Children of three and over like a toy that does something surprising without help. We need a battery toy car that drives about on the floor, turns away when it runs into something, stands up as a robot and folds down into a car again, over and over, with light and sound. The child's only control is an on/off switch. There is no remote control.

It is a cheap toy, sold on its looks and its trick. Where two solutions both work, the cheaper one wins. It has to look like a closed sports coupe when folded and like a figure with head, chest and arms when standing.

It is used indoors on hard, smooth floors. Children will hold it while it moves, push it down, drop it and put cells in the wrong way round. None of this may hurt the child or ruin the toy. Parents change the cells with a household screwdriver.

The maker moulds plastic toys and puts them together by hand at benches, with screwdrivers and small hand presses. It has no paint line, so colours must come from the materials.

| Need | Target or limit |
|---|---|
| Yearly volume | 200,000 |
| Size as a car | at most 250 × 110 × 80 mm |
| Height as a robot | at least 160 mm |
| Mass with cells | at most 400 g |
| Speed on a hard floor | at least 0.2 m/s |
| Change of form, each way | at most 8 s |
| Blocked by a wall | leaves unaided within 3 s |
| Push of the rising body against a hand | at most 6 N |
| Supply | 4.5 V from AA cells (LR6, up to 14.5 × 50.5 mm) |
| Drop onto a hard floor | 850 mm |
| Standards | ISO 8124-1, IEC 62115 |

## Design

## What the brief asks of the mechanism

Three things have to happen without a child's help: driving, turning away and changing form. At this price I want one motor, no sensors and no wires across moving joints.

The hardest load is the start of the lift. I allow 55 g for chest, arms, doors and front wheels, and 30 g for the two links that carry them. The other cases are a hand that blocks or forces the body, and the drop.

## Standing up without tipping the bonnet

| Choice | Taken | Rejected, and why |
|---|---|---|
| Lift | parallelogram: roof and torso are its links | One hinge at the roof's rear edge: the bonnet ends with its nose pointing up, and the chest's weight acts 97 mm out, not 69 mm |
| Lift drive | crank that always turns one way | Reversing motor: needs end switches and a driver |
| Turning away | drive wheels on a free turntable | Bumper switch and steering: more parts and wiring |
| Motors | one for travel and lift | Two: a second motor and its control |

With x running backward and z up from the floor, the roof link runs from a rear hinge at x 22, z 68.5 to the chest hinge at x −47, z 50.5. That is 71 mm. A 90° turn moves the chest 51 mm back and 87 mm up, and it stays level. The head flap is one piece with the roof. Its tip lies 110 mm ahead of the rear hinge and ends 68.5 + 110 = 178.5 mm above the floor.

In car form the two links lie only about 10 mm apart, so hinge play would let the nose droop. Two heels on the torso therefore bear under a step of the leg cover, and two roof ribs stand on top of it.

## Lift torque and the crank

The chest group needs 0.54 N × 69 mm = 37 N mm, and the links 0.29 N × 35 mm = 10 N mm. With arms and friction I take 60 N mm at the roof.

The crank's throw is 6.5 mm. The lever's arm is 9.2 mm, which is 6.5 × √2, so one half turn gives exactly 90°. At the ends the rod acts 6.5 mm from the roof hinge and carries 60 / 6.5 = 9.2 N. The crank sees at most 9.2 × 6.5 = 60 N mm.

The two dead centres are the two forms. The reduction from the motor is 3 × 4 × 33 × 4 = 1,584. At 8,000 rpm the crank makes 5 rpm, or 6 s a stroke. The single-start worm has a lead angle under 5° and holds the pose.

## When a child holds it

Face teeth on the worm wheel, pressed by a spring, are meant to slip at 160 N mm on the crank. In mid-stroke that is 160 × 9.2 / 6.5 = 226 N mm at the roof, or 3.2 N on the chest along its path.

Near the dead centres no clutch on the crank can help, because the rod's force hardly turns the crank there. So the crank pin sits in a detent in a long slot of the acetal rod. The neck is 2.2 mm for a 3 mm pin, so each cheek springs 0.4 mm. I estimate release at about 35 N, and 41 N with high friction. The slot takes the whole lift, and the pin snaps home at the next dead centre.

## Arms that unfold from the lift itself

As the torso turns against the chest, a cross pin pushes a slider 11.9 mm backward. Its slots swing two upper arms through 75°. A guide link beside each arm keeps the forearm parallel to the car, so door and wheel move 28 mm outward and 25 mm forward. The slots drive both ways, so no return springs are needed.

## Turning away from a wall

A shaft through the turntable drives the axle by equal mitre gears. The 18 mm drive wheels run 13.8 mm to each side of the pivot. In free travel the shaft's reaction loads one wheel with 83% of the thrust: (1 + 9 / 13.8) / 2. At a wall the thrust rises until that wheel slips, and the table swings at about 267 / (1 + 13.8 / 9) = 105 rpm.

The front tyres hang 2 mm above the floor, so they take no load from the drive wheels. The toy doesn't fall on its nose: about the drive axle cells and motor give 69 g × 54 mm + 17.5 g × 49 mm = 4,580 g mm, against 55 g × 58 mm for chest and arms and at most 30 g × 41 mm for the links, 4,420 g mm in all. Rear shell and rear wheels add to the first.

| Motion | Needed at the motor | Basis |
|---|---|---|
| Travel, blocked | 0.6 mN m | 0.8 N at the slipping wheel / 0.83 × 9 mm / 30, half lost in gears |
| Lift | 0.2 mN m | 60 N mm / 1,584, 20% efficient |
| Available | 0.8 mN m at 8,000 rpm | 130 motor; 2.5 mN m stalled |

Blocked and lifting at once, the toy takes nearly all of the 0.8 mN m. The shafts are steel, 2 mm and, at the crank, 3 mm. They run in plastic bores with grease.

## Materials and tools for 200,000 a year

| Pieces | Material | Process and what it asks |
|---|---|---|
| Body panels, chassis, arms, gearbox, wheels | ABS, coloured through | injection moulding; walls near 1.5 mm, draft, slides at side windows and hinge holes |
| Gears, crank, rod, lever, slider, turntable | acetal | injection moulding; low friction, springy cheeks |
| Drive tyres | TPE | moulded over notched ABS hubs |
| Lamp strip | tinted PS | injection moulding |
| Hinge pins, shafts | C10C steel wire | headed or cut, knurled, nickel plated |
| Battery contacts | phosphor bronze | stamped |
| Springs | spring steel | coiled |
| Sound board | FR4 | etched in two layers, parts on top |

Without a paint line, each colour is its own piece: yellow panels, black head and tyres, silver rims, dark panes. Motor, cells, switch, speaker, lamps, connectors, screws and the crown gear's plain pin are bought.

## Wires stay in the base

Cells, switch, motor, board, speaker and lamps all sit in the base, so no wire bends in use. Three keyed plugs of 2, 3 and 6 ways cannot be swapped. The plus contacts are recessed against reversed cells. A 0.75 A resettable fuse guards the supply, and a smaller one the motor. Two lamps and a 27 mm speaker are there for light and sound. The fuses and the sound chip aren't on the modelled board yet, and must be laid out before release.

## Putting it together and getting back in

1. Lay the shaft units in the left gearbox half, close it and press on the crank.
2. Fit the electrics, then the gearbox, to the chassis. Add turntable and drive axle from below.
3. Screw on the leg cover. Pin on the torso, then the chest frame with its slider and arm links, and hang the forearms on these.
4. Pin on the roof with lever and rod. Add bonnet, rear shell, rear wheels and cells.

The battery lid hooks in at one edge and has two captive screws with cross slots for a household screwdriver. For repair, four screws free the rear shell, which lifts off with the roof slightly open.

## Check against the brief

| Target | Verdict |
|---|---|
| Car size | met: 226 × 97 × 72 mm, over the mirrors; limit 250 × 110 × 80 mm |
| Robot height | met: 178.5 mm, at least 160 mm asked |
| Mass | estimated at 350 g; to be weighed |
| Speed | 267 rpm × π × 18 mm = 0.25 m/s; to be tested |
| Change of form | 6 s by the gearing; to be tested under load |
| Leaving a wall | to be tested |
| Push on a hand | missed at the end of the rise: 3 to 5 N along the chest's path, but straight up about 35 × 6.5 / 18 = 13 N there, or 15 N with high friction. Where the rise pushes the rod, its cheeks must let go at 16 N at most, high friction included (16 × 6.5 / 18 = 5.8 N), and still carry the lift's 9.2 N. Where the rod is pulled they must keep their 35 N, or a car picked up by its nose unfolds: the other 265 g pull with 2.6 × 69 / 6.5 = 28 N |
| Supply | met: three AA cells, 3 × 1.5 = 4.5 V; the bay is 45 mm wide for 3 × 14.5 = 43.5 mm, 14.7 mm high for 14.5 mm and 53.5 mm long for 50.5 mm |
| Drop, standards | to be tested |
| Volume | moulds and headed pins suit it; cost not yet worked out |

I accept the first, third and fourth of these weak spots; the second must change:
- One motor means the toy drives on while it changes form, and the lift only slows at each pose, without a pause.
- A door can press with about 11 N before the rod lets go, and the closing roof, at the leg cover's front edge, with about (35 × 6.5 + 47) / 36 = 8 N, and more nearer its hinge. Finger gaps at both need early tests. Closing pulls the rod, which must stay stiff that way, so the edges that close on a finger must be rounded.
- The base clears the floor by 2.5 mm, which rules out carpet.
- The roof pin has no room for a head and relies on its press fit. Two ribs inside the rear shell therefore stand before its ends, 28.6 mm apart. Even when loose, the 27.4 mm pin stays in its hinge and can't reach a child.

The model that follows has neither the rod that lets go more easily one way nor the rounded edges. The rod's neck has to be found on moulded samples, because 9.2 to 16 N leaves little room for friction and for the spread between mouldings. At the doors and under the roof I still have to settle which edges meet a finger, and how much round their 1.5 to 1.6 mm walls allow. The release waits for both changes, for the board's layout, for the push measured on a hand and on a finger at the door and under the roof, and for the drop and all else that the table leaves open.

design.py (build123d, millimetres) builds the pieces and their assembly, and ends with product, the parts list, where each made piece names the folder of its shop programs. Its other words: bodies: what moves as one, the first standing still; joins: how the copies of a body hold; joints: a tree, each at 0 in the pose drawn; holds_by: the pair that keeps a setting, or hand, or load; stops: copies that meet at the end of a range; loops: pins that close a linkage; couples: gears, screws, belts and cables; rolls: how it runs on the floor; cables: drawn only; order: each copy with the way it comes from, and how far; show: about six seconds of the product at work; along: threaded on before the wire is fixed; in_place: wound, tied or threaded where it sits; yearly: how many are made in a year; spec: the ratings, loads, sizes and flows of such a product; turn: leaves its place by turning; drives: what moves each axis. Part 1 of 3:

FILE: design.py
"""Deform sports car: a bump-and-go toy coupe that stands up as a robot. The nose points to -x; the car's left is -y."""

import math
from functools import cache

from build123d import *


SIDES = (-1, 1)


def polar(radius, degrees, about=(0, 0)):
    return about[0] + radius * math.cos(math.radians(degrees)), about[1] + radius * math.sin(math.radians(degrees))


# ---- Mouldings and fastenings
SKIN = 1.6  # wall of the body panels
WALL = 1.5  # wall of the other mouldings
DRAFT, SHUT_OFF = 0.7, 3  # on walls, and where the halves of a mould close on each other
GATE_WELL = 0.4
SEAM = 0.5
SCREW, SHORT_SCREW_LENGTH, SCREW_LENGTH, LONG_SCREW_LENGTH = 2.3, 6, 8, 20  # thread-forming
SWITCH_SCREW, SWITCH_SCREW_LENGTH, SWITCH_PILOT = 2, 5, 1.65
PILOT, CLEARANCE_HOLE, BOSS, HEAD_ROOM = 1.9, 2.5, 4.8, 5.2
SHORT_PILOT_DEPTH, SHORT_SEAT = 5.25, 1.3  # under its head a short screw has a thinner seat, and still grips twice its diameter
PIN, RUNNING_BORE, PRESS_BORE = 2, 2.2, 1.98  # knurled steel shafts and hinge pins
HINGE_BORE, SLIP_BORE = 2.15, 2.05  # a hinge pin is pressed into its left lug, passes the link, and slips into the right lug
PIN_HEAD, PIN_POINT, LEAD_IN = (3.2, 0.7), (0.5, 0.8), 0.3  # across and high; radius of the tip and length
TIGHT_BORE = 1.94  # on the motor's plain shaft
STOUT_PIN, STOUT_RUNNING_BORE, STOUT_PRESS_BORE = 3, 3.2, 2.97

# ---- Body: x, half width, height of the shoulder, half width and height of the top's edge, height of the crown
BODY_ROWS = [
    (-112.6, 2, 37, 1.4, 40, 40.3), (-110.5, 10, 37, 7.5, 42, 42.6), (-107.5, 20, 37, 16, 43.8, 44.9), (-104, 28.5, 37, 24, 45.2, 46.8),
    (-100, 35, 36.5, 30, 46.4, 48.4), (-94, 41, 36, 35.5, 48, 50.3), (-86, 43.2, 39, 39, 49.5, 52), (-72, 43.7, 42, 40, 51, 53.8),
    (-56, 43.8, 42, 39.6, 51.3, 55), (-42, 43.8, 41, 39.8, 51.2, 55.3), (-20, 43.8, 41, 39.8, 51.2, 55), (10, 44, 41, 39.7, 51.3, 55),
    (30, 44.7, 41, 39.5, 54, 56.5), (48, 45.2, 43, 40, 56.5, 58), (66, 45.3, 44, 39.5, 57.8, 59.3), (84, 44.8, 43, 37.5, 57.3, 59),
    (95, 42.5, 42, 35, 56.4, 58.2), (102.5, 37.5, 41, 29.5, 55, 56.6), (107.5, 29, 41, 21.5, 52.5, 54), (110.7, 16.5, 41, 11.5, 48.5, 49.5),
    (112, 5, 41, 3.5, 45, 45.3)]
# Cabin: x, half width and height at the belt, half width and height of the rail, height of the crown
CABIN_ROWS = [
    (-54, 37.5, 43, 36, 45, 52), (-46, 38.5, 45.5, 37.2, 48.2, 56.5), (-38, 39, 48, 36, 53.2, 60.3), (-26, 39.1, 49, 32.5, 60.3, 65.6),
    (-14, 39.1, 49, 29.5, 66.3, 69.5), (0, 39.1, 49, 28.5, 68.8, 71.5), (22, 39.1, 49, 28.5, 69.2, 71.8), (38, 38.5, 50, 28, 67.8, 70.6),
    (52, 37.5, 51, 27.5, 65.5, 68.4), (70, 35.5, 52, 28.5, 61.5, 63.8), (84, 33, 52, 28.5, 58, 60.2), (96, 29, 50, 25, 53, 55.5)]
END_DRAFT = 0.00012  # nose and tail lean in by this share of their overhang for each mm of height
SILL_Z, BELT_Z, ROOF_Y, DOOR_Y = 14.6, 49.4, 39, 39.4
FRONT_ARCH, REAR_ARCH = ((-71, 20), 23, 44.9), ((64.6, 19), 21.7, 46.3)  # centre, radius, half width over the flare
SCALLOP = [(-45, 22.5), (25.5, 22.5), (31.5, 40), (29, 54), (-54, 54), (-45.5, 34)]
SCALLOP_MOUTH = [(-48, 19), (30, 19), (39, 40), (40, 54), (-62, 54), (-50, 34)]
FENDER_SEAM = [(-62, 39), (-45.7, 46.4), (-44, 47.9), (-43.3, 50.3)]
DOOR_SEAM = [(8.9, 49.3), (9.2, 42), (8.6, 35), (6.2, 28.5), (2, 23.3), (-14, 23.3), (-14.4, SILL_Z)]
PILLAR_SEAM = [(12.5, BELT_Z), (17.6, 67.2), (17.6, 68.6), (18, 70.3), (19.2, 71.9), (21, 73)]
TAIL_HEM = [(86, 18.5), (101, 21.5), (108, 31.5), (113, 38)]
COWL = [(-47.6, 12.5), (-46.3, 20), (-45, 26), (-43.3, 31)]
FLAP = [(-88, 0), (-82, 12.5)]
TONGUE_HALF, KNUCKLE_R, CURL = 13.5, 3.3, 1.8  # the curl ends this far above the roof hinge
REBATE = 0.8  # the panes lie flush in rebates
WINDSCREEN = [(-46.8, 0), (-46.2, 13), (-43.8, 25), (-38.6, 35), (-12.6, 27), (-16.4, 13), (-17.4, 0)]
WINDSCREEN_LIGHT = [(-43, 14.5), (-41, 24.5), (-37, 31.5), (-16, 25), (-19, 14.5)]
SIDE_PANE = [(-19, 54.6), (-17.2, 57.6), (-11, 61.2), (-3, 62.9), (16.1, 63.7), (13.9, 56)]
SIDE_LIGHT = [(-16, 56), (-10, 59.9), (-3, 61.4), (13, 62.2), (11.6, 57.3)]
QUARTER_PANE = [(15.1, 56), (17.3, 63.7), (27.2, 64), (25.7, 56.4)]
QUARTER_LIGHT = [(17.4, 57.5), (18.8, 62.3), (25.3, 62.5), (24.4, 57.7)]
REAR_PANE = [(52, 0), (51.7, 12), (50.5, 22.5), (82.5, 26), (85, 14), (86, 0)]
REAR_LIGHT = [(54.5, 0), (53.5, 21.2), (75.5, 23.3), (79, 13.5), (80, 0)]
QUARTER_PANEL = [(30.5, 57.6), (32, 64.4), (37, 64.4), (43, 63.2), (49, 61.4), (53, 59.8), (42, 58.9)]
RAIL = [(-27, 54.5), (-17, 60.5), (-8, 64.5), (2, 66), (18, 66.5), (32, 66.3), (43, 65), (53, 62.2), (61, 59)]  # the crease round the side windows
SILL_CREASE, CREASE, CREASE_DEPTH = [(-42.5, 17), (25.5, 17)], 0.9, 0.4
LIP = 1.2  # width and depth of the lips under the head flap and round its opening
BUMPER = [(96, 10), (96, 29), (95.5, 36), (91.5, 43.5), (115, 43.5), (115, 10)]
TAIL_LAMP = [(17, 45.6), (38.5, 44.8), (38.5, 50.8), (17, 50.4)]
TAIL_LAMP_BAR = [(24, 48.2), (34, 48.2), (34.4, 45.9), (36.2, 45.8), (36.2, 49.7), (24, 49.5)]
TAIL_X = 96.5  # where the tail's relief begins
LAMP_STRIP = [(0, 38.9), (20, 40.6), (24, 39.6), (27, 40.4), (35.5, 41.2), (37, 43.4), (24, 42.8), (20, 42.2), (0, 40.5)]
GRILLE = [(0, 17.8), (33.5, 17.8), (36.5, 24.5), (32.5, 29.5), (0, 29.5)]
GRILLE_Z, GRILLE_PITCH, GRILLE_BARS, GRILLE_HALF = 20.7, 3, 3, 32
VENT_X, VENT_PITCH = -75, 6.5
SPOILER_Z, SPOILER_HALF, SPOILER_FEET = 59.5, 34.5, [(96.5, s * 11.5) for s in SIDES]
SPOILER_SEAT_Z = 57.4
DOWEL, DOWEL_HOLE = 2.4, 2.5  # moulded pegs

# ---- Wheels
TYRE_D, TYRE_WIDTH, TREAD_BLOCKS = 40, 13, 24
RIM_D, RIM_DEPTH, SPOKES = 25.4, 4, 7
WHEEL_Y = 33.9  # inner face of the tyres
FRONT_AXLE, REAR_AXLE = (-70, 22), (64, TYRE_D / 2)  # the front tyres hang clear of the floor with all play taken up
AXLE_GRIP = 6.5

# ---- Chassis
FLOOR_Z, WAIST_Z, DECK_Z = 5, 12, 22.5
TURNTABLE_X, NOSE_R, NOSE_Z = -17, 28, 2.5
TURNTABLE_R, TURNTABLE_Z, TURNTABLE_TOP = 20, 4, 20
JOURNAL, JOURNAL_PLAY, JOURNAL_Z, SLEEVE = 5, 0.15, (19, 26.1), 8  # the turntable's spigot runs in a sleeve, which also centres the gearbox
DRIVE_WHEEL_D, DRIVE_WHEEL_WIDTH, DRIVE_TYRE_WIDTH, DRIVE_WHEEL_Y = 18, 5.5, 4, 10.3
DRIVE_AXLE_Z, TURNTABLE_SCREW_X = DRIVE_WHEEL_D / 2, 12
CELL_D, CELL_LENGTH, CELL_Z = 14.3, 50.3, 13.6  # IEC LR6 (AA)
CELL_X = [22, 37, 52]
BAY_X, BAY_HALF, CONTACT_Y = (14.4, 59.6), 26.85, 29.1  # the plus contacts lie behind the end walls, where no reversed cell reaches them
STRIP, DIMPLE, CONTACT_HALF = 0.5, 1.2, 6
LID_THICKNESS, LID_SCREWS = SHORT_SEAT, [(9.5, s * 21) for s in SIDES]
LID_SCREW_LENGTH, LID_SCREW_NECK = 9, (1.6, 3.6)  # captive as IEC 62115 asks: the thread is wider than the lid's hole, the neck turns free in it
HOOK_X, HOOK_Y = 66.2, (17, 24)  # the edge of the floor over which the lid's two hooks lie
SHELL_SCREWS, TOWER_Z = [(x, s * y) for x, y in ((33, 33.8), (92.5, 23.5)) for s in SIDES], 42
COVER_SCREWS, COVER_SEAT_Z = [(-15, s * 26.3) for s in SIDES], 30
GEARBOX_SCREWS, GEARBOX_SEAT_Z = [(x, s * 18.7) for x in (-4, 43) for s in SIDES], 27.4  # low enough for the lift rod's tail to pass over
BOARD_AT, BOARD_SIZE, BOARD_THICKNESS, BOARD_HOLES = (64, 0, 27.5), (28, 40), 1.2, [(-9, s * 16) for s in SIDES]
FENCE_Y = 25.6  # a rib keeps the blue lamp's leads away from the lift rod
SPEAKER_AT, SPEAKER_D = (81.5, 5), 27
SWITCH_AT, SWITCH_HOLES, SWITCH_THROW, SWITCH_PITCH = (79.5, -14.5, 11), 19, 3.5, 4.7  # 3 A panel slide switch
SWITCH_POSTS = [(SWITCH_AT[0] + s * SWITCH_HOLES / 2, SWITCH_AT[1]) for s in SIDES]
LAMP_AT, LAMP_Z, LAMP_PLATE_Y = [(-33.5, s * 23.8) for s in SIDES], 25, (17, 28.5)  # a plate stands behind each socket

# ---- Gear train
MODULE, CRANK_MODULE, MITRE_MODULE = 0.5, 0.7, 0.6
PINION, CROWN, CLUSTER_WHEEL, CLUSTER_PINION, DRIVE_GEAR, MITRE, WORM_WHEEL, CRANK_GEAR = 10, 30, 40, 12, 30, 14, 33, 40
SHIFT, MESH_PLAY, GEAR_BORE = 0.3, 0.05, 2.15
WORM_D, WORM_LEAD, WORM_TURNS = 6, math.pi * MODULE, 6
WORM_X = TURNTABLE_X + MODULE * (CLUSTER_PINION + DRIVE_GEAR) / 2 + MESH_PLAY
CROWN_X = WORM_X + MODULE * (PINION + CLUSTER_WHEEL) / 2 + MESH_PLAY
MOTOR_X, MOTOR_Z, MOTOR_TAGS = 19.5, 34.5, (7.5, 3)  # the solder tags: above the shaft, and to each side
CROWN_Z = MOTOR_Z - MODULE * PINION / 2 - 0.2  # its pitch plane
CLUTCH = (WORM_X + (WORM_D + MODULE * WORM_WHEEL) / 2 + MESH_PLAY, 48)
CRANK = polar(CRANK_MODULE * (PINION + CRANK_GEAR) / 2 + MESH_PLAY, -5, CLUTCH)
CLUTCH_TEETH, CLUTCH_FACE, CLUTCH_SPRING_FREE, PINION_GRIP = 8, 1.8, 15, 7.6
# Faces of the gears, along their own axes
PINION_WIDTH, CROWN_ROOT, CLUSTER_WIDTH, DRIVE_GEAR_WIDTH, MITRE_BACK, CLUTCH_BACK, CRANK_GEAR_FACES = 4.5, -0.6, 2.4, 2.6, 6.4, 4.6, (8.3, 12.1)
MITRE_FACE, MITRE_HUB, DRIVE_GEAR_Z, DRIVE_GEAR_BORE_END, DRIVE_GEAR_JOURNAL = 2.7, 8.3, 26.7, 4.5, (4.4, 3.3, 5.7)  # the journal: across, from, to
END_PLAY = 0.2
GEARBOX_HALF = {-1: 11.2, 1: 13}  # inside, left and right
GEARBOX_WALL = 1.4
GEARBOX_BOLTS, GEARBOX_DOWELS = [(-22.7, 32.2), (13.6, 26.4), (42, 49.5)], [(-9.8, 56), (1.4, 25.6)]

# ---- Lift: roof and torso are the long sides of a parallelogram, and the chest stays level
ROOF_HINGE, TORSO_HINGE, CHEST_HINGE = (22, 68.5), (-23, 46), (-47, 50.5)
BREAST_HINGE = tuple(t + c - r for t, c, r in zip(TORSO_HINGE, CHEST_HINGE, ROOF_HINGE))
LIFT = 90
THROW = 6.5
ROD_LENGTH = math.sqrt(math.dist(CRANK, ROOF_HINGE) ** 2 - THROW**2)
ROD_ANGLE = math.degrees(math.atan2(ROOF_HINGE[1] - CRANK[1], ROOF_HINGE[0] - CRANK[0]) + math.atan2(THROW, ROD_LENGTH))
CRANK_PIN, LEVER_PIN = polar(-THROW, ROD_ANGLE, CRANK), polar(ROD_LENGTH - THROW, ROD_ANGLE, CRANK)  # dead centre in car form
LEVER_Y, ROD_THICKNESS = (16.1, 20.1), 4  # crank and lever arm lie in one plane, and the rod outside them
ROD_Y = LEVER_Y[1] + END_PLAY
ROD_PIN_TIP, ROD_PIN_BORE, ROD_PIN_HEAD, ROD_SEAT = 2.5, 2.47, (5.2, 1), 3.1
ROD_CHEEK, ROD_NECK, ROD_RAMP = 3, 2.2, (1.4, 4.4)  # the detent: each cheek springs out by 0.4
ROD_EYE, ROD_SET = 6.4, 5  # the eye stands beside the slot's line, to pass the rear shell's edge at any angle of the crank
ROD_TAIL_WALL = 1.7  # with the roof held shut the tail still swings clear of the battery bay
# The ends of the slot, from the seat toward the tail and toward the eye: the whole lift either way
ROD_SLIDE = [math.sqrt(ROD_LENGTH**2 - ROD_SET**2) - math.sqrt((ROD_LENGTH + run) ** 2 - ROD_SET**2) for run in (2 * THROW, -2 * THROW - END_PLAY)]
LEVER_X, LEVER_Z, LEVER_PLATE = (5, 19.2), 64, 2.4
LEVER_SCREWS = [(14.8, y) for y in (-12, 0, 12)]  # in robot form this row stands 7 above the hinge
REST_Z, RIB_Y = 61, (10.1, 11.5)  # in car form the feet of the roof's two ribs stand on the leg cover
STEP_Z, HEEL_X, HEEL_Y = 50, -6.6, (18.6, 20.4)  # and the torso's two heels bear under the leg cover's step, which holds the chest level
BUFFERS, BUFFER_Z = [(-35.6, s * 8) for s in SIDES], 55  # in robot form two posts in the torso's back stand against the leg cover
KNUCKLE_Y, LUG_Y, HANGER_Y, EAR_Y = (9.2, 11.6), (11.7, 14.5), (17.5, 20.2), (4.4, 6.5)  # hinge plates of roof, chest frame and torso
LEVER_KNUCKLE_Y, GEARBOX_LUG_Y = (8.9, 13.3), (2.6, 8.6)
PIN_GUARD_Y = (14.3, 15.5)  # ribs of the rear shell, which keep the headless roof pin in
TORSO_PIN_Y = 29.8  # the seat of its head, which lies flush with the leg cover
HEAD_AT, HEAD_PEGS = (-51.5, 0, 51), (-6, -16)

# ---- Arms: upper arm and guide link are a level parallelogram, and the forearm carries wheel and door
FRAME_Z = 41
ARM_LENGTH, ARM_REST, ARM_SWING, ARM_Z, ARM_HEIGHT = 31, 5, 75, 32.6, 6
SHOULDERS = [(-80, -28.5), (-71, -23)]  # left side
ELBOWS = [polar(ARM_LENGTH, -ARM_REST, p) for p in SHOULDERS]
POST, EYE_BORE, EYE, EYE_PLAY = 4.6, 4.72, 7.3, 0.1  # each eye has the taper of its post
TAIL, TAIL_REST, TAIL_PEG, TAIL_POST = 9, 150, 4, 5.2
TAIL_SLOT = TAIL_REST - ARM_SWING / 2  # direction of the slider's slots
TAIL_PIN = polar(TAIL, TAIL_REST, SHOULDERS[0])
STROKE = 2 * TAIL * math.sin(math.radians(ARM_SWING / 2)) / math.sin(math.radians(TAIL_SLOT))
FORK_PIN = polar(STROKE / math.sqrt(2), 90 + LIFT / 2, BREAST_HINGE)
PRONG_GAP, PRONG = 1.03, 3.4  # from the fork pin's axis, and thickness
SLIDER_Z, SLIDER_PLATE, SLIDER_POSTS = FRAME_Z + WALL + 0.1, 2.1, [(-85.5, s * 10.8) for s in SIDES]
SLIDER_TOP = SLIDER_Z + SLIDER_PLATE + END_PLAY
KEEL_X, KEEL_Y = (-78.5, -73.5), (10, LUG_Y[0] - 0.1)  # two keels run between the frame's inner edges
BONNET_SCREWS = [(x, s * y) for x, y in ((-96, 22.7), (-58, 19.4)) for s in SIDES]
SHELF_Z, POST_TOP = ARM_Z - EYE_PLAY, ARM_Z + ARM_HEIGHT + EYE_PLAY  # the links' end play lies between these
FOREARM_Y, DOOR_PLATE, DOOR_SCREWS = 33.6, 2.2, [(-43, 20.8), (-22.5, 27)]  # on a line toward the door's far corner
DOOR_BOSS_Y = FOREARM_Y + SHORT_SEAT  # the door's bosses stand in sockets of the forearm
# The shut door lies between two stops on the leg cover, a rim of the forearm and a rib of its own, and a tongue behind the sill. As (y, z)
FOREARM_STOP_Y, DOOR_STOP_X, DOOR_STOP = 30.9, 2, [(41.6, 26), (38.35, 31), (38.2, 43), (40.7, 47)]
DOOR_TONGUE_X, DOOR_TONGUE = (-12.6, -11), [(41.1, 23.3), (40.95, 22.8), (37.9, 19.6), (37, 19.6), (37.6, 29), (41.6, 29), (41.6, 23.6)]

ARMOUR, TORSO_STATIONS = 1.3, 36  # height of the plates on the torso's front
# Torso, lying face down: x, half width of its walls and of its front, z of the ridge, the flank, the front's edge and the back
TORSO_ROWS = [
    (-19, 21, 21.3, 41.4, 41.4, 41.5, 50), (-21, 21, 21.3, 40.2, 40.2, 40.3, 51), (-31, 21, 21.3, 40, 40, 40.1, 51),
    (-33.5, 21, 21.3, 36.5, 36, 38.6, 51), (-38, 21, 21.3, 31.5, 32.6, 36.8, 49.5), (-44, 19.5, 19.8, 30.2, 33, 36.8, 45),
    (-50, 14.7, 15, 29.5, 32, 35, 40.3), (-57, 15.5, 16.5, 28, 30.5, 33.5, 40.3), (-66.5, 17, 18.8, 26, 28, 31, 40.3),
    (-74.5, 17, 19.2, 25, 26.6, 29, 40.3), (-79, 17, 23, 24.8, 26.2, 28.2, 40.3), (-83, 17, 22.5, 24.7, 25.8, 27.5, 40.3),
    (-87, 17, 17.3, 24.6, 24.7, 24.9, 37),
    (-100.5, 17, 17.3, 24.6, 24.7, 24.9, 29.5)]


# ---- Sketches and features
def disc(diameter, at=(0, 0)):
    with BuildSketch() as sketch:
        with Locations(at):
            Circle(diameter / 2)
    return sketch.face()


def outline(points, radius=0):
    with BuildSketch() as sketch:
        Polygon(*points, align=None)
        if radius:
            fillet(sketch.vertices(), radius)
    return sketch.face()


def oblong(u0, u1, v0, v1, radius=0):
    return outline([(u0, v0), (u1, v0), (u1, v1), (u0, v1)], radius)


def slot(start, end, width):
    with BuildSketch() as sketch:
        with Locations(((start[0] + end[0]) / 2, (start[1] + end[1]) / 2)):
            SlotCenterToCenter(math.dist(start, end), width, rotation=math.degrees(math.atan2(end[1] - start[1], end[0] - start[0])))
    return sketch.face()


def both_sides(half):
    """The points of a plan, from those of its right half."""
    return half + [(x, -y) for x, y in half[::-1] if y]


def across(half):
    """The points of a front view, from those of its right half."""
    return half + [(-y, z) for y, z in half[::-1] if y]


def on_side(points, side):
    return [(x, side * y) for x, y in points]


def moved(points, du, dv=0):
    return [(u + du, v + dv) for u, v in points]


def grown(profile, amount):
    return Face(profile.outer_wire().offset_2d(amount, kind=Kind.INTERSECTION))


def prism(axis, profile, start, end, draft=DRAFT):
    """A profile drawn in (y, z), (x, z) or (x, y), extruded along X, Y or Z. It is full size at start and narrows by the draft."""
    plane, way = {"X": (Plane.YZ, 1), "Y": (Plane.XZ, -1), "Z": (Plane.XY, 1)}[axis]
    solid = Solid.extrude(profile, (0, 0, abs(end - start)))
    if draft:
        solid = solid.draft(solid.faces() - solid.faces().filter_by(Plane.XY), Plane.XY, draft)
    return plane.offset(way * start).location * (solid if (end - start) * way > 0 else solid.mirror(Plane.XY))


def pad(axis, profiles, start, end, draft=DRAFT, mode=Mode.ADD):
    add([prism(axis, profile, start, end, draft) for profile in (profiles if isinstance(profiles, list) else [profiles])], mode=mode)


def pocket(axis, profiles, start, end, draft=DRAFT):
    pad(axis, profiles, start, end, draft, Mode.SUBTRACT)


def holes(axis, diameter, places, start, end):
    pocket(axis, [disc(diameter, at) for at in places], start, end, 0)


def pilots(axis, places, mouth, end):
    pocket(axis, [disc(PILOT, at) for at in places], mouth, end, 0.55)


def lead_ins(axis, diameter, places, mouth, inward):
    """Chamfers at the mouths of holes. inward: 1 or -1, the way into the piece along the axis."""
    pocket(axis, [disc(diameter + 2 * LEAD_IN + 0.2, at) for at in places], mouth - 0.1 * inward, mouth + (LEAD_IN + 0.05) * inward, 45)


def posts(diameter, places, root, tip):
    """Upright posts with a chamfer at the tip."""
    r, way = diameter / 2, math.copysign(1, tip - root)
    end = r - abs(tip - root) * math.tan(math.radians(DRAFT))
    add([turned([(0, root), (r, root), (end, tip - way * LEAD_IN), (end - LEAD_IN, tip), (0, tip)], at) for at in places])


def hinge_seats(places, reach):
    holes("Y", PRESS_BORE, places, -reach, 0)
    holes("Y", SLIP_BORE, places, 0, reach)


def bosses(axis, diameter, places, start, end):
    pad(axis, [disc(diameter, at) for at in places], start, end)


def blade(profile, inner, outer, root, tip):
    """A side profile as an upright plate between two y. It is thickest at the height root and drafted toward tip."""
    taper = math.copysign(abs(tip - root) * math.tan(math.radians(DRAFT)), outer - inner)
    section = outline([(inner, root), (outer, root), (outer - taper, tip), (inner + taper, tip)])
    return prism("Y", profile, 2 * inner - outer, 2 * outer - inner, 0) & prism("X", section, -150, 150, 0)


def turned(points, at=(0, 0)):
    """A section in (radius, z), revolved about an upright axis."""
    return Pos(*at) * Solid.revolve(Plane.XZ.location * outline(points), 360, Axis.Z)


def blend(sections):
    """A ruled loft through polygons in space."""
    return Solid.make_loft([Wire.make_polygon(points) for points in sections], ruled=True)


# ---- The skin, from which all body panels are cut. depth: how far under the outer surface
def evenly(rows, count):
    """Rows at even steps, on curves that pass through the given ones and never overshoot them."""
    steps = [math.dist(a[:2], b[:2]) for a, b in zip(rows, rows[1:])]
    rates = [[(v - u) / h for u, v in zip(a, b)] for a, b, h in zip(rows, rows[1:], steps)]
    slopes = [rates[0], *([2 * p * q / (p + q) if p * q > 0 else 0 for p, q in zip(a, b)] for a, b in zip(rates, rates[1:])), rates[-1]]
    for i in range(count):
        s, k = i * sum(steps) / (count - 1), 0
        while k < len(steps) - 1 and s > steps[k]:
            s, k = s - steps[k], k + 1
        t, h = s / steps[k], steps[k]
        yield [(1 + 2 * t) * (1 - t) ** 2 * a + t * (1 - t) ** 2 * h * p + t * t * (3 - 2 * t) * b + t * t * (t - 1) * h * q
               for a, b, p, q in zip(rows[k], rows[k + 1], slopes[k], slopes[k + 1])]


def faired(sections, depth):
    """A smooth solid along x. Each section is x and the control points of its right half, from the bottom to the crown."""
    wires, front, back = [], sections[0][0], sections[-1][0]
    for x, half in sections:
        x -= depth * (2 * x - front - back) / (back - front)
        half = [(y - depth * math.tanh(y / 15), z - depth) for y, z in half]
        half = [(x * (1 + END_DRAFT * (40 - z)), y, z) for y, z in half]
        poles = [(x, -y, z) for x, y, z in half] + half[-2::-1]
        spans = len(poles) - 3
        curve = Edge.make_bspline(poles, [0] * 3 + list(range(spans + 1)) + [spans] * 3, 3)
        wires.append(Wire([curve, Edge.make_line(poles[-1], poles[0])]))
    return Solid.make_loft(wires)


@cache
def lower_body(depth):
    return faired([(x, [(w + 0.8, 4), (w + 0.4, 22), (w, zs - 5), (w - 0.2, zs + 2), (wt, zt), (0.8 * wt, zt + 0.45 * (zc - zt)),
                        (0.42 * wt, zc - 0.12 * (zc - zt)), (0, zc)])
                   for x, w, zs, wt, zt, zc in evenly(BODY_ROWS, 44)], depth)


@cache
def cabin(depth):
    return faired([(x, [(w + 0.3, 36), (w + 0.1, zb - 2), (w, zb), ((w + wt) / 2 + 0.4, (zb + zt) / 2), (wt, zt), (0.82 * wt, zt + 0.5 * (zc - zt)),
                        (0.42 * wt, zc - 0.1 * (zc - zt)), (0, zc)])
                   for x, w, zb, wt, zt, zc in evenly(CABIN_ROWS, 24)], depth)


def arch(centre, radius):
    """A wheel opening: round above, with splayed legs."""
    rear, front = polar(radius, 3, centre), polar(radius, 177, centre)
    with BuildSketch() as sketch:
        with BuildLine():
            ThreePointArc(rear, polar(radius, 90, centre), front)
            Polyline(front, (front[0] - 0.5, 10), (rear[0] + 0.5, 10), rear)
        make_face()
    return sketch.face()


def flare(wheel_arch, side, depth):
    centre, radius, half = wheel_arch
    steps = [(5.5, half - 11), (3.4, half - 2.8), (1.3, half)]
    return Solid.make_loft([Plane.XZ.offset(-side * (y - depth)).location * arch(centre, radius + lip - 1.2 * depth).outer_wire() for lip, y in steps],
                           ruled=True)


def scallop(side, depth):
    """The hollow in the flank, from the front wheel to the air intake."""
    spread = lambda x, z: (x + math.copysign(depth * (2.2 if z > 50 else 0.3), x), z - 0.6 * depth * (z < 30))
    floor = [(x, side * (42.7 - 0.025 * (z - 22.5) - depth), z) for x, z in (spread(*p) for p in SCALLOP)]
    mouth = [(x, side * (47 - depth), z) for x, z in (spread(*p) for p in SCALLOP_MOUTH)]
    return blend([floor, mouth])


@cache
def skin(depth):
    with BuildPart() as body:
        add(lower_body(depth))
        add([scallop(s, depth) for s in SIDES], mode=Mode.SUBTRACT)
        add([flare(wheel_arch, s, depth) for wheel_arch in (FRONT_ARCH, REAR_ARCH) for s in SIDES])
        add(cabin(depth))
    return body.part


def hollow(*features):
    """Shells the panel, and leaves the given bosses and ribs standing inside it."""
    add(skin(SKIN).cut(*features) if features else skin(SKIN), mode=Mode.SUBTRACT)


def recess(axis, profiles, start, end, floor):
    """Sinks the profiles into the skin, down to a surface that lies under it."""
    add([prism(axis, profile, start, end, 0).cut(floor) for profile in profiles], mode=Mode.SUBTRACT)


def crease(points):
    """A narrow band along a line of points."""
    return outline(moved(points, 0, -CREASE / 2) + moved(points, 0, CREASE / 2)[::-1])


def lip(edge, width, rear):
    """A lip under the bonnet's skin, along an edge in plan as far back as rear. A positive width lies outside the edge."""
    inner, outer = sorted((0, width))
    band = (grown(edge, outer or 0.3) - grown(edge, inner or -0.3)) & oblong(-120, rear, -20, 20)
    return prism("Z", band, 60, 44, 0) - lower_body(SKIN + LIP)


def pane(axis, profile, start, end, surface=cabin, back=REBATE - 0.03):
    with BuildPart() as glazing:
        pad(axis, profile, start, end, 0)
        add(surface(-0.15), mode=Mode.INTERSECT)
        add(surface(back), mode=Mode.SUBTRACT)
    return glazing.part


def other_hand(piece):
    with BuildPart() as twin:
        mirror(piece, Plane.XZ)
    return twin.part


# ---- Body panels
def roof_plan():
    return outline(both_sides(FLAP + moved(COWL, SEAM) + [(COWL[-1][0] + SEAM, ROOF_Y), (30, ROOF_Y)]))


def bonnet_cutout():
    return outline(both_sides([(FLAP[0][0] - SEAM, 0), (FLAP[1][0] - 0.2, FLAP[1][1] + 0.4), (COWL[0][0], COWL[0][1] + 0.4), *COWL[1:], (-40, 36)]))


def make_bonnet():
    """Bonnet, wings and bumper: the robot's chest."""
    with BuildPart() as bonnet:
        pad("Y", outline([(-120, SILL_Z + 0.4), (FENDER_SEAM[0][0], SILL_Z + 0.4), *FENDER_SEAM, (FENDER_SEAM[-1][0], 60), (-120, 60)]), -50, 50, 0)
        pocket("Y", arch(*FRONT_ARCH[:2]), -51, 51, 0)
        add(skin(0), mode=Mode.INTERSECT)
        # splitter under the grille
        add(prism("X", oblong(-37, 37, SILL_Z + 0.4, SILL_Z + 2.4), -120, -97, 0) & lower_body(-0.8))
        hollow(*[prism("Z", disc(BOSS + 0.2, at), 56, FRAME_Z + WALL) for at in BONNET_SCREWS], lip(bonnet_cutout(), LIP, -57))
        pocket("Z", bonnet_cutout(), 45, 61, 0)
        pilots("Z", BONNET_SCREWS[:2], FRAME_Z + WALL, FRAME_Z + WALL + SHORT_PILOT_DEPTH)
        pilots("Z", BONNET_SCREWS[2:], FRAME_Z + WALL, FRAME_Z + WALL + 9.5)
        bars = [slot((-GRILLE_HALF, z), (GRILLE_HALF, z), 1.2) for z in (GRILLE_Z + GRILLE_PITCH * i for i in range(GRILLE_BARS))]
        recess("X", [outline(across(GRILLE)) - bars, grown(lamp_outline(), 0.08)], -120, -90, lower_body(0.7))
        gills = [[(x, 18.5), (x + 3.6, 18.5), (x + 8, 30.5), (x + 6.8, 30.5)] for x in (VENT_X + VENT_PITCH * i for i in range(4))]
        brow = [(-107, 0), (-103.4, 13), (-98, 24), (-90, 31.5), (-89.4, 30.6), (-97.2, 23.3), (-102.4, 12.6), (-105.9, 0)]
        recess("Z", [outline(both_sides(brow)), *[outline(on_side(gill, s)) for gill in gills for s in SIDES]], 60, 42, lower_body(0.5))
    return bonnet.part


def lamp_outline():
    return outline(across(LAMP_STRIP))


def make_lamp_strip():
    return pane("X", lamp_outline(), -120, -90.1, lower_body, 0.67)


def make_roof():
    """Roof, pillars, windscreen frame and head flap: the upper link of the lift."""
    knuckle = outline([(CHEST_HINGE[0] - 3, 54), (CHEST_HINGE[0] - 2.4, CHEST_HINGE[1] - 1), (CHEST_HINGE[0] - 1.2, CHEST_HINGE[1] - 2.4),
                       (CHEST_HINGE[0] + 1.2, CHEST_HINGE[1] - 2.4), (-42, 54), (-16, 65), (-10, 70), (-16, 70)])
    plate = LEVER_Z + LEVER_PLATE
    rib = outline([(-22, 63), (-13.4, REST_Z), (-10.6, REST_Z), (-4, plate), (LEVER_SCREWS[0][0] - 1.2, plate), (LEVER_SCREWS[0][0] - 1.2, 73), (-22, 73)])
    with BuildPart() as roof:
        pad("Y", outline([(-90, BELT_Z + 0.2), (PILLAR_SEAM[0][0], BELT_Z + 0.2), *PILLAR_SEAM[1:], (-90, 73)]), -45, 45, 0)
        pad("Z", oblong(16, ROOF_HINGE[0], -TONGUE_HALF, TONGUE_HALF), 66, 73, 0)
        pad("Z", roof_plan(), 45, 75, 0, Mode.INTERSECT)
        add(skin(0), mode=Mode.INTERSECT)
        hollow(*[prism("Z", disc(BOSS + 0.2, at), 72, LEVER_Z + SHORT_SEAT) for at in LEVER_SCREWS],
               *[prism("Z", disc(4.2, (HEAD_AT[0] + x, 0)), 55, HEAD_AT[2] - 1) for x in HEAD_PEGS], lip(roof_plan(), -LIP, -53))
        for s in SIDES:
            add(blade(knuckle, s * KNUCKLE_Y[0], s * KNUCKLE_Y[1], 72, 47) & skin(1))
            add(blade(rib, s * RIB_Y[0], s * RIB_Y[1], 72, 60) & skin(1.1))
        bosses("Z", DOWEL, [(HEAD_AT[0] + x, 0) for x in HEAD_PEGS], HEAD_AT[2] - 1, HEAD_AT[2] - 5)
        # the rear edge curls round the roof hinge
        add(prism("Y", disc(2 * KNUCKLE_R, ROOF_HINGE), -TONGUE_HALF, TONGUE_HALF, 0) & prism("Y", oblong(19.5, 30, ROOF_HINGE[1] + CURL, 75), -20, 20, 0))
        holes("Y", 2 * KNUCKLE_R - 1.8, [ROOF_HINGE], -TONGUE_HALF - 1, TONGUE_HALF + 1)
        holes("Y", HINGE_BORE, [CHEST_HINGE], -12, 12)
        pilots("Z", LEVER_SCREWS, LEVER_Z + SHORT_SEAT, LEVER_Z + SHORT_SEAT + SHORT_PILOT_DEPTH)
        recess("Z", [grown(outline(both_sides(WINDSCREEN)), 0.1)], 75, 50, cabin(REBATE))
        pocket("Z", [outline(on_side(WINDSCREEN_LIGHT, s), 1) for s in SIDES], 75, 50, 0)
        for s in SIDES:
            recess("Y", [outline([(-19.2, 54.5), *moved(SIDE_PANE[1:4], -0.05, 0.1), (20, 64), (20, 56.1)])], s * 45, s * 27, cabin(REBATE))
            pocket("Y", outline(SIDE_LIGHT), s * 45, s * 27, 0)
            recess("Y", [crease(RAIL)], s * 45, s * 27, cabin(CREASE_DEPTH))
    return roof.part


def make_windscreen():
    return pane("Z", outline(both_sides(WINDSCREEN)), 75, 50)


@cache
def make_left_window():
    return pane("Y", outline(SIDE_PANE), -45, -27)


def make_right_window():
    return other_hand(make_left_window())


@cache
def make_left_quarter_light():
    return pane("Y", outline(QUARTER_PANE), -45, -27)


def make_right_quarter_light():
    return other_hand(make_left_quarter_light())


def make_rear_window():
    return pane("Z", outline(both_sides(REAR_PANE)), 75, 55)


def make_rear_shell():
    door_edge = [(x + SEAM, z - SEAM * (23 < z < 24)) for x, z in DOOR_SEAM[1:]]
    pillar = [(x + SEAM, z - 0.15 * (z > 69)) for x, z in PILLAR_SEAM[1:]]
    with BuildPart() as shell:
        pad("Y", outline([(DOOR_SEAM[0][0] + SEAM, BELT_Z - 0.3), *door_edge, (60, SILL_Z), (60, TAIL_HEM[0][1]), *TAIL_HEM, (113, 75), (22, 75), *pillar[::-1],
                          (PILLAR_SEAM[0][0] + 0.4, BELT_Z - 0.3)]), -50, 50, 0)
        pocket("Y", arch(*REAR_ARCH[:2]), -51, 51, 0)
        add(skin(0) + (prism("Y", outline(BUMPER), -50, 50, 0) & lower_body(-0.7)), mode=Mode.INTERSECT)
        for s in SIDES:  # louvres in the air intakes
            pad("Y", [outline(moved([(26.6, 23.8), (29.4, 23.8), (29.9, 25.2), (27.1, 25.2)], 1.15 * i, 3.2 * i)) for i in range(5)], s * 42, s * 44.4, 3)
        add(blend([[(42, -0.8, 69.4), (52, -2.4, 67.9), (52, 2.4, 67.9), (42, 0.8, 69.4)],
                   [(47, -0.4, 70.6), (51.2, -1, 70.8), (51.2, 1, 70.8), (47, 0.4, 70.6)]]))  # aerial fin
        hollow(*[prism("Z", disc(BOSS + 0.4, at), 62, TOWER_Z) for at in SHELL_SCREWS],
               *[prism("Z", disc(BOSS + 0.4, at), 60, SPOILER_SEAT_Z - 4.5) for at in SPOILER_FEET])
        pocket("Z", oblong(15, ROOF_HINGE[0] + KNUCKLE_R + SEAM, -TONGUE_HALF - SEAM, TONGUE_HALF + SEAM), 76, 66, 0)
        guard = oblong(ROOF_HINGE[0] - 2, ROOF_HINGE[0] + 2.5, ROOF_HINGE[1] - 2, 72)
        for s in SIDES:  # a rib before each end of the roof pin
            add(blade(guard, s * PIN_GUARD_Y[0], s * PIN_GUARD_Y[1], 72, 66) & skin(1))
        pilots("Z", SHELL_SCREWS, TOWER_Z, TOWER_Z + 13)
        holes("Z", BOSS - 0.4, SPOILER_FEET, 61, SPOILER_SEAT_Z)
        holes("Z", DOWEL_HOLE, SPOILER_FEET, 61, 50)
        recess("Z", [grown(outline(both_sides(REAR_PANE)), 0.1)], 75, 55, cabin(REBATE))
        pocket("Z", outline(both_sides(REAR_LIGHT)), 75, 55, 0)
        for s in SIDES:
            recess("Y", [outline([(12, 55.8), (12, 63.6), (27.35, 64.1), (25.8, 56.3)])], s * 45, s * 27, cabin(REBATE))
            pocket("Y", outline(QUARTER_LIGHT), s * 45, s * 27, 0)
            recess("Y", [outline(QUARTER_PANEL)], s * 45, s * 28, cabin(0.6))
            recess("Y", [crease(RAIL)], s * 45, s * 27, cabin(CREASE_DEPTH))
            recess("Y", [crease(SILL_CREASE)], s * 47, s * 43, lower_body(CREASE_DEPTH))
        tail_lamps = [outline([(s * y, z) for y, z in TAIL_LAMP]) - outline([(s * y, z) for y, z in TAIL_LAMP_BAR]) for s in SIDES]
        recess("X", [*tail_lamps, oblong(-11, 11, 38.8, 42.6)], 115, TAIL_X, lower_body(0.6))
    return shell.part


def door_outline():
    fender = [(x + 0.3 + 0.3 * (z > 47), z - 0.45 * (z < 48)) for x, z in FENDER_SEAM[:-1]]
    return outline([*DOOR_SEAM, (FENDER_SEAM[0][0], SILL_Z), *fender, (FENDER_SEAM[-1][0] + 0.3, DOOR_SEAM[0][1])])


@cache
def make_left_door():
    with BuildPart() as door:
        pad("Y", door_outline(), -DOOR_Y, -50, 0)
        pocket("Y", arch(*FRONT_ARCH[:2]), -30, -51, 0)
        add(skin(0), mode=Mode.INTERSECT)
        bosses("Y", BOSS + 0.2, DOOR_SCREWS, -42, -DOOR_BOSS_Y)
        hollow(*[prism("Y", disc(BOSS + 0.3, at), -44, -FOREARM_Y, 0.5) for at in DOOR_SCREWS])
        pad("Y", slot(*DOOR_SCREWS, 1.3), -41.6, -FOREARM_Y - DOOR_PLATE - 0.1)
        pad("Y", [slot(DOOR_SCREWS[1], end, 1.1) for end in ((-14, 27), (-14, 40), (-36, 40))], -41.6, -37.6)
        pad("Y", [slot((-36, 40), (DOOR_STOP_X, 40), 1.1), slot((-14, 27), (DOOR_STOP_X, 31), 1.1)], -41.6, -39)
        for section, (front, rear) in ((DOOR_STOP, (DOOR_STOP_X - 0.65, DOOR_STOP_X + 0.65)), (DOOR_TONGUE, DOOR_TONGUE_X)):
            add(prism("X", outline([(-y, z) for y, z in section]), -20, 20, 0) & prism("Y", oblong(front, rear, 10, 50), -42, -36))
        pad("Y", slot((-6.5, 42), (0.5, 42), 1.6), -41.5, -43.3)  # handle
        recess("Y", [crease(SILL_CREASE)], -47, -43, lower_body(CREASE_DEPTH))
        mirror_face = [(-37, 47.2), (-32.5, 45.8), (-31, 47.5), (-31, 51), (-34.5, 51.6)]
        pad("Y", outline(mirror_face, 1.2), -DOOR_Y, -48.6, 4)
        pocket("Y", disc(2.6, (-33.6, 48.8)), -DOOR_Y, -46.8, 3)
        pilots("Y", DOOR_SCREWS, -DOOR_BOSS_Y, -DOOR_BOSS_Y - SHORT_SCREW_LENGTH)
    return door.part


def make_right_door():
    return other_hand(make_left_door())


def make_spoiler():
    end_plate = outline([(88.5, 58), (99, 57.3), (104.2, SPOILER_Z), (104, 63.4), (100, 63.6), (88.5, 59.9)], 0.6)
    fin = outline([(92.5, SPOILER_Z + 0.5), (103.3, SPOILER_Z + 0.5), (103.2, 63), (100.5, 63)])
    with BuildPart() as spoiler:
        pad("Y", outline([(91.5, SPOILER_Z), (103.7, SPOILER_Z), (103.6, 62.2), (102.2, 62.2), (98, 61.3), (91.5, 60.6)]), -SPOILER_HALF + 1,
            SPOILER_HALF - 1, 0)
        add([blade(end_plate, s * (SPOILER_HALF - 2), s * SPOILER_HALF, SPOILER_Z, tip) for s in SIDES for tip in (56, 65)])
        for x, y in SPOILER_FEET:
            pad("Y", fin, y - 0.7, y + 0.7, 0)
        bosses("Z", BOSS - 0.6, SPOILER_FEET, SPOILER_Z, SPOILER_SEAT_Z)
        bosses("Z", DOWEL, SPOILER_FEET, SPOILER_SEAT_Z, SPOILER_SEAT_Z - 4)
    return spoiler.part


# ---- Wheels, with their axis along z and the inner face at z = 0
def make_tyre():
    """Hard and hollow from behind, with a well for the rim."""
    r, well, floor, middle = TYRE_D / 2, RIM_D / 2 + 0.05, TYRE_WIDTH - RIM_DEPTH - 0.3, TYRE_WIDTH / 2
    section = [(r - 1.9, 0), (r - 0.7, 0), (r - 0.15, 1), (r, middle), (r - 0.15, TYRE_WIDTH - 1.8), (r - 1, TYRE_WIDTH - 0.5), (r - 3, TYRE_WIDTH),
               (well + 0.8, TYRE_WIDTH), (well + 0.05, TYRE_WIDTH - 0.4), (well, floor), (0, floor), (0, 0), (2.6, 0), (2.7, floor - 1.4),
               (well + 1.3, floor - 1.4), (well + 1.4, TYRE_WIDTH - 1.7), (r - 3.2, TYRE_WIDTH - 1.7), (r - 2.1, TYRE_WIDTH - 2.8)]
    with BuildPart() as tyre:
        with BuildSketch(Plane.XZ):
            Polygon(*section, align=None)
        revolve()
        with PolarLocations(0, TREAD_BLOCKS):
            pocket("Z", oblong(r - 0.75, r + 1, -0.9, 0.9), TYRE_WIDTH + 1, middle + 0.4, 1)
            pocket("Z", oblong(r - 4.4, r + 1, -0.55, 0.55), TYRE_WIDTH + 1, TYRE_WIDTH - 0.6, 1)
        with PolarLocations(0, TREAD_BLOCKS, start_angle=180 / TREAD_BLOCKS):
            pocket("Z", oblong(r - 0.75, r + 1, -0.9, 0.9), -1, middle - 0.4, 1)
        holes("Z", PRESS_BORE, [(0, 0)], -1, AXLE_GRIP + 0.6)
        holes("Z", 3, [(0, 0)], floor, floor - 0.3)  # room for the rim's gate mark
    return tyre.part


def make_rim():
    r = RIM_D / 2
    with BuildPart() as rim:
        with BuildSketch(Plane.XZ):
            Polygon((r - 1.7, 0), (r, 0), (r - 0.06, RIM_DEPTH - 0.4), (r - 0.4, RIM_DEPTH), (r - 1.1, RIM_DEPTH), (r - 1.6, RIM_DEPTH - 1), align=None)
            Polygon((0, 0), (3, 0), (2.9, 2.6), (1.9, 2.6), (1.7, 2.1), (1.1, 2.1), (0.9, 3.1), (0, 3.1), align=None)
        revolve()
        fork, hub = (5.8, 0), (2.6, 0)
        with PolarLocations(0, SPOKES, start_angle=90):
            pad("Z", slot(hub, fork, 1.5), 0, 2.4, 3)
            pad("Z", [slot(fork, polar(r - 1.1, s * 14), 1.15) for s in SIDES], 0, 2.6, 2)
    return rim.part


# ---- The robot's body
def torso_front(x, wall, front, ridge, flank, edge, shift):
    """The curve of the torso's front across its width, moved toward the back by shift."""
    return Edge.make_spline([(x, y, z + shift) for y, z in ((-front, edge), (-0.6 * wall, flank), (0, ridge), (0.6 * wall, flank), (front, edge))],
                            parameters=[-1, -0.58, 0, 0.58, 1])


def torso_section(x, wall, front, ridge, flank, edge, back):
    """The torso's wall: the front, a flank on each side as far as the back edge, and the inside of the front."""
    inner = (x, wall - 0.5, wall - 1.55, ridge, flank, edge + 0.1 * (flank - edge))
    side = [(front, edge), (front, edge + WALL), (wall, edge + WALL + 0.05), (wall - 0.15, back), (wall - 1.35, back), (inner[2], inner[5] + 1.7)]
    flanks = [Edge.make_line((x, s * a[0], a[1]), (x, s * b[0], b[1])) for s in SIDES for a, b in zip(side, side[1:])]
    return Wire([torso_front(x, wall, front, ridge, flank, edge, 0), *flanks, torso_front(*inner, 1.7)])


def armour_section(row):
    proud, sunk = torso_front(*row[:6], -ARMOUR), torso_front(*row[:6], 0.6)
    return Wire([proud, sunk, *[Edge.make_line(proud @ end, sunk @ end) for end in (0, 1)]])


def backing_section(row):
    """All that lies behind the middle of the torso's front."""
    middle = torso_front(*row[:6], 0.8)
    corners = [middle @ 0, (row[0], -row[2], 60), (row[0], row[2], 60), middle @ 1]
    return Wire([middle, *[Edge.make_line(a, b) for a, b in zip(corners, corners[1:])]])


def make_torso():
    """The lower link of the lift."""
    armour = [both_sides([(-76.5, 0), (-71, 5), (-63.5, 8), (-62.5, 0)]), both_sides([(-61.7, 0), (-62.6, 8), (-56, 8.6), (-54.8, 0)]),
              both_sides([(-54, 0), (-55, 8.5), (-52, 12), (-48.6, 8), (-47.6, 0)]), both_sides([(-46.8, 0), (-47.4, 6), (-39.5, 5), (-38.2, 0)])]
    belt, diamond = [(-47.4, 7), (-49.6, 14), (-45.6, 16.6), (-42, 6.4)], [(-42.5, 17), (-39, 19.4), (-35, 17), (-39, 14.2)]
    breast = [(-81, 5), (-81, 17), (-76.5, 17), (-72, 14.5), (-69.5, 9), (-74.5, 5)]
    armour += [on_side(plate, s) for s in SIDES for plate in (belt, diamond, breast)]
    vents = [[(-59.2, 3), (-59.7, 6.5)], [(-51, 3), (-51.9, 8)], [(-44.5, 2.8), (-41, 2.6)], [(-45.6, 9), (-47, 13.6)]]
    openings = [opening for s in SIDES for opening in (*[slot(*on_side(vent, s), 1.3) for vent in vents], grown(outline(on_side(diamond, s)), -1.1))]
    ear = outline([(FORK_PIN[0] - 2.4, 25.5), (BREAST_HINGE[0] + 3.5, 25.5), (BREAST_HINGE[0] + 2.5, BREAST_HINGE[1] + 2.5),
                   (FORK_PIN[0] + 1.2, FORK_PIN[1] + 2.3), (FORK_PIN[0] - 1, FORK_PIN[1] + 2.3), (FORK_PIN[0] - 2.2, FORK_PIN[1] + 1)])
    sole, top = TORSO_ROWS[0][5] + WALL / 2, STEP_Z - WALL
    heel = outline([(TORSO_HINGE[0] - 4, sole - 1), (TORSO_ROWS[1][0], sole - 1), (TORSO_ROWS[0][0] - 0.2, sole), (HEEL_X, sole), (HEEL_X - 0.1, top),
                    (HEEL_X - 2, top), (HEEL_X - 3, top - 0.4), (TORSO_ROWS[0][0] + 2, top - 0.4), (TORSO_HINGE[0] + 2, top + 1),
                    (TORSO_HINGE[0] - 3.9, top + 1)])
    with BuildPart() as torso:
        rows = list(evenly(TORSO_ROWS, TORSO_STATIONS))
        add(Solid.make_loft([torso_section(*row) for row in rows]))
        relief = Solid.make_loft([armour_section(row) for row in rows])
        add([prism("Z", outline(plate) - openings, 20, 45, 0) & relief for plate in armour])
        for s in SIDES:
            add(blade(ear, s * EAR_Y[0], s * EAR_Y[1], 25, 38))
            add(blade(heel, s * HEEL_Y[0], s * HEEL_Y[1], sole - 1, STEP_Z))
        backing = Solid.make_loft([backing_section(row) for row in rows])
        add([prism("Z", disc(BOSS + 0.7, at), 30, BUFFER_Z) & backing for at in BUFFERS])
        pocket("Z", [disc(2.8, at) for at in BUFFERS], BUFFER_Z, 37.5)
        holes("Y", HINGE_BORE, [TORSO_HINGE, BREAST_HINGE], -25, 25)
        hinge_seats([FORK_PIN], 8)
    return torso.part

def helmet(inset):
    """The outside of the head, or with an inset a surface under it."""
    plan = [(0, 7.5), (-6, 8.6), (-15, 9), (-20.6, 7.2), (-22.7, 3.2), (-23, 0)]
    levels = [(0, 1, 1), (-7, 0.98, 0.98), (-10, 0.96, 0.9), (-12.5, 0.92, 0.72), (-14.2, 0.84, 0.42)]  # z, and the scale along and across
    wires = []
    for z, along, wide in levels:
        z += inset * min(1, max(0.1, (-z - 6) / 7))
        points = [(-10.5 + (x + 10.5) * (along - inset / 11), y * (wide - inset / 9.5), z) for x, y in both_sides(plan)]
        wires.append(Wire([Edge.make_spline(points, parameters=list(range(len(points)))), Edge.make_line(points[-1], points[0])]))
    return Solid.make_loft(wires, ruled=True)


def make_head():
    """Face down, with the neck at x = 0 and the back at z = 0."""
    brows = [on_side([(-11.6, 1.2), (-11, 5), (-13, 8.4), (-19.5, 8.6), (-15.6, 5.6), (-14.8, 1.2)], s) for s in SIDES]
    eyes = [on_side([(-9.2, 3), (-9.2, 5.4), (-10.3, 5.8), (-10.6, 3)], s) for s in SIDES]
    with BuildPart() as head:
        add(helmet(0))
        add([prism("Z", outline(plate), -0.1, -18, 0.6) & helmet(-0.8) for plate in brows + eyes])
        pad("Z", outline(both_sides([(-10.6, 1.3), (-13.5, 2.7), (-17, 1.6)])), -13.5, -16.4, 12)  # crest
        pad("Z", outline(both_sides([(-3.4, 0.7), (-7.6, 2.4), (-10.9, 1.3)])), -13.5, -15.8, 10)  # mouth guard
        add(helmet(1.4).cut(*[prism("Z", disc(BOSS, (x, 0)), -15, -1) for x in HEAD_PEGS]), mode=Mode.SUBTRACT)
        pocket("Z", [disc(DOWEL_HOLE, (x, 0)) for x in HEAD_PEGS], -1, -12)
    return head.part


def leg_room():
    return leg_block(WALL, 22).cut(*[prism("Z", disc(7.8, at), 50, COVER_SEAT_Z) for at in COVER_SCREWS])


def leg_block(inset, rear):
    """The outside of the leg cover, or with an inset the room in it."""
    low = DECK_Z - inset
    with BuildPart() as block:
        pad("Z", outline(both_sides([(-30 + inset, 27.5 - inset / 2), (-27.5 + inset / 2, 30.8 - inset), (rear, 30.8 - inset)])), low, STEP_Z - inset)
        pad("Z", outline(both_sides([(-9.5 + inset, 35.5 - inset / 2), (-7 + inset / 2, 38.3 - inset), (rear, 38.3 - inset)])), low, 48 - inset)
        add(blend([[(x, y, z) for x, y in both_sides([(front + inset, half - inset), (rear - 0.6, half - inset)])]
                   for z, front, half in ((45, -7.6, 34), (58.5 - inset / 2, -7.2, 30.8), (62.6 - inset, -5, 27.5))]))
        pad("Z", oblong(-14.3 + inset, 0, -16.3 + inset, 16.3 - inset), 30, REST_Z - inset)
        pocket("Z", oblong(-40, -14.2 + inset, -21.9 - inset, 21.9 + inset), 62, 39.3 - inset * 0.85, DRAFT)
    return block.part


def leg_cover_bounds():
    """The leg cover is open behind, and its edge leans forward."""
    return prism("Z", oblong(-60, 11, -60, 60), DECK_Z, 70, SHUT_OFF + 0.2)


def heel_ways():
    """The slots in which the torso's heels swing. They widen downward."""
    return [prism("Z", oblong(-26.6, -12, s * (HEEL_Y[0] - 0.3), s * (HEEL_Y[1] + 0.3)), STEP_Z - WALL, 37, -SHUT_OFF - 0.2) for s in SIDES]


def make_leg_cover():
    """The robot's legs: it hides the gearbox and carries the torso pin."""
    with BuildPart() as cover:
        add(leg_block(0, 13) & leg_cover_bounds())
        add(leg_room(), mode=Mode.SUBTRACT)
        pocket("Z", [disc(HEAD_ROOM + 0.3, at) for at in COVER_SCREWS], 51, COVER_SEAT_Z + WALL)
        holes("Z", CLEARANCE_HOLE, COVER_SCREWS, 25, 35)
        pocket("Z", oblong(5, 15, ROD_Y - 1, ROD_Y + ROD_THICKNESS + 2), 64, 58, 0)  # way for the rod
        add(heel_ways(), mode=Mode.SUBTRACT)
        hinge_seats([TORSO_HINGE], 35)
        holes("Y", PIN_HEAD[0] + 0.2, [TORSO_HINGE], -35, -TORSO_PIN_Y)
    return cover.part


# ---- Chest and arms
FRAME_PLAN = both_sides([(-105.2, 7), (-98.5, 26), (-84, 32.6), (-56.5, 32.6), (-53, 16), (-53, LUG_Y[0]), (-79.5, LUG_Y[0])])
LUG_UNDERSIDE = [(-53, FRAME_Z), (CHEST_HINGE[0] + 1.5, CHEST_HINGE[1] - 1.6), (CHEST_HINGE[0] + 2.1, CHEST_HINGE[1] + 0.5)]


def make_chest_frame():
    top = FRAME_Z + WALL
    lug = outline([(-61, FRAME_Z), *LUG_UNDERSIDE, (CHEST_HINGE[0] + 1, CHEST_HINGE[1] + 2), (CHEST_HINGE[0] - 1.2, CHEST_HINGE[1] + 2), (-61, top)])
    hanger = outline([(BREAST_HINGE[0] - 4, FRAME_Z), (BREAST_HINGE[0] + 3, FRAME_Z), (BREAST_HINGE[0] + 2.7, BREAST_HINGE[1] - 1.3),
                      (BREAST_HINGE[0] + 1.2, BREAST_HINGE[1] - 2.8), (BREAST_HINGE[0] - 1.2, BREAST_HINGE[1] - 2.8),
                      (BREAST_HINGE[0] - 2.7, BREAST_HINGE[1] - 1.3)])
    shoulders = [(x, s * y) for x, y in SHOULDERS for s in SIDES]
    with BuildPart() as frame:
        pad("Z", outline(FRAME_PLAN, 0.8), FRAME_Z, top)
        pocket("Z", oblong(FORK_PIN[0] - PRONG - 1.4, FORK_PIN[0] + STROKE + PRONG + 1.4, -4.25, 4.25), top, FRAME_Z, 0)
        for s in SIDES:
            add(blade(lug, s * LUG_Y[0], s * LUG_Y[1], FRAME_Z, 53))
            add(blade(hanger, s * HANGER_Y[0], s * HANGER_Y[1], FRAME_Z, 24))
            way = on_side([polar(TAIL + 0.25, TAIL_REST - turn, SHOULDERS[0]) for turn in (0, ARM_SWING / 2, ARM_SWING)], s)
            pocket("Z", [slot(*run, TAIL_POST + 0.9) for run in zip(way, way[1:])], top, FRAME_Z, 0)
        posts(POST, shoulders, FRAME_Z, SHELF_Z)
        posts(POST, SLIDER_POSTS, top, SLIDER_TOP)
        bosses("Z", POST, SLIDER_POSTS, FRAME_Z, FRAME_Z - 2.5)
        pilots("Z", shoulders, SHELF_Z, top)
        pilots("Z", SLIDER_POSTS, SLIDER_TOP, FRAME_Z - 2.5)
        holes("Z", CLEARANCE_HOLE, BONNET_SCREWS, 40, 46)
        holes("Z", HEAD_ROOM - 0.4, BONNET_SCREWS, FRAME_Z, top - SHORT_SEAT)
        hinge_seats([CHEST_HINGE, BREAST_HINGE], 22)
        lead_ins("Y", PRESS_BORE, [CHEST_HINGE], -LUG_Y[1] + 0.1, 1)
        lead_ins("Y", PRESS_BORE, [BREAST_HINGE], -HANGER_Y[1] + 0.1, 1)
    return frame.part


def make_arm_slider():
    """The torso's fork pin pushes it back between its prongs, and its slots swing the upper arms. Prongs and keels keep it straight."""
    top = SLIDER_Z + SLIDER_PLATE
    plan = [(FORK_PIN[0] - PRONG_GAP - PRONG - 0.2, 6), (-99.5, 15), (-94, 15), (-93.8, 19.8), (-91.6, 26), (-89.6, 28.6), (-85.6, 28.6), (-83.2, 25.6),
            (-83.2, 17.5), (KEEL_X[1] + 0.2, 13), (KEEL_X[1] + 0.2, KEEL_Y[0] - 0.2), (-78.8, KEEL_Y[0] - 0.2), (-81, 6.5), (-84.4, 6.5)]
    with BuildPart() as slider:
        pad("Z", outline(both_sides(plan), 0.6), SLIDER_Z, top)
        pocket("Z", [slot((x + 0.3, y), (x - STROKE - 0.3, y), POST + 0.3) for x, y in SLIDER_POSTS], top, SLIDER_Z, 0)
        cam_slot = [polar(run, TAIL_SLOT, TAIL_PIN) for run in (-0.3, 5.2)]
        pocket("Z", [slot(*on_side(cam_slot, s), TAIL_PEG + 0.12) for s in SIDES], top, SLIDER_Z, 0)
        pad("Z", [oblong(FORK_PIN[0] + s * PRONG_GAP, FORK_PIN[0] + s * (PRONG_GAP + PRONG), -4.1, 4.1) for s in SIDES], SLIDER_Z, FORK_PIN[1] - 2, 0.5)
        pad("Z", [oblong(*KEEL_X, s * KEEL_Y[0], s * KEEL_Y[1], 0.5) for s in SIDES], SLIDER_Z, FRAME_Z)
        pad("Z", [oblong(FORK_PIN[0] - PRONG_GAP, -86, s * 2, s * 3.8) for s in SIDES], top, top + 1.2)
    return slider.part
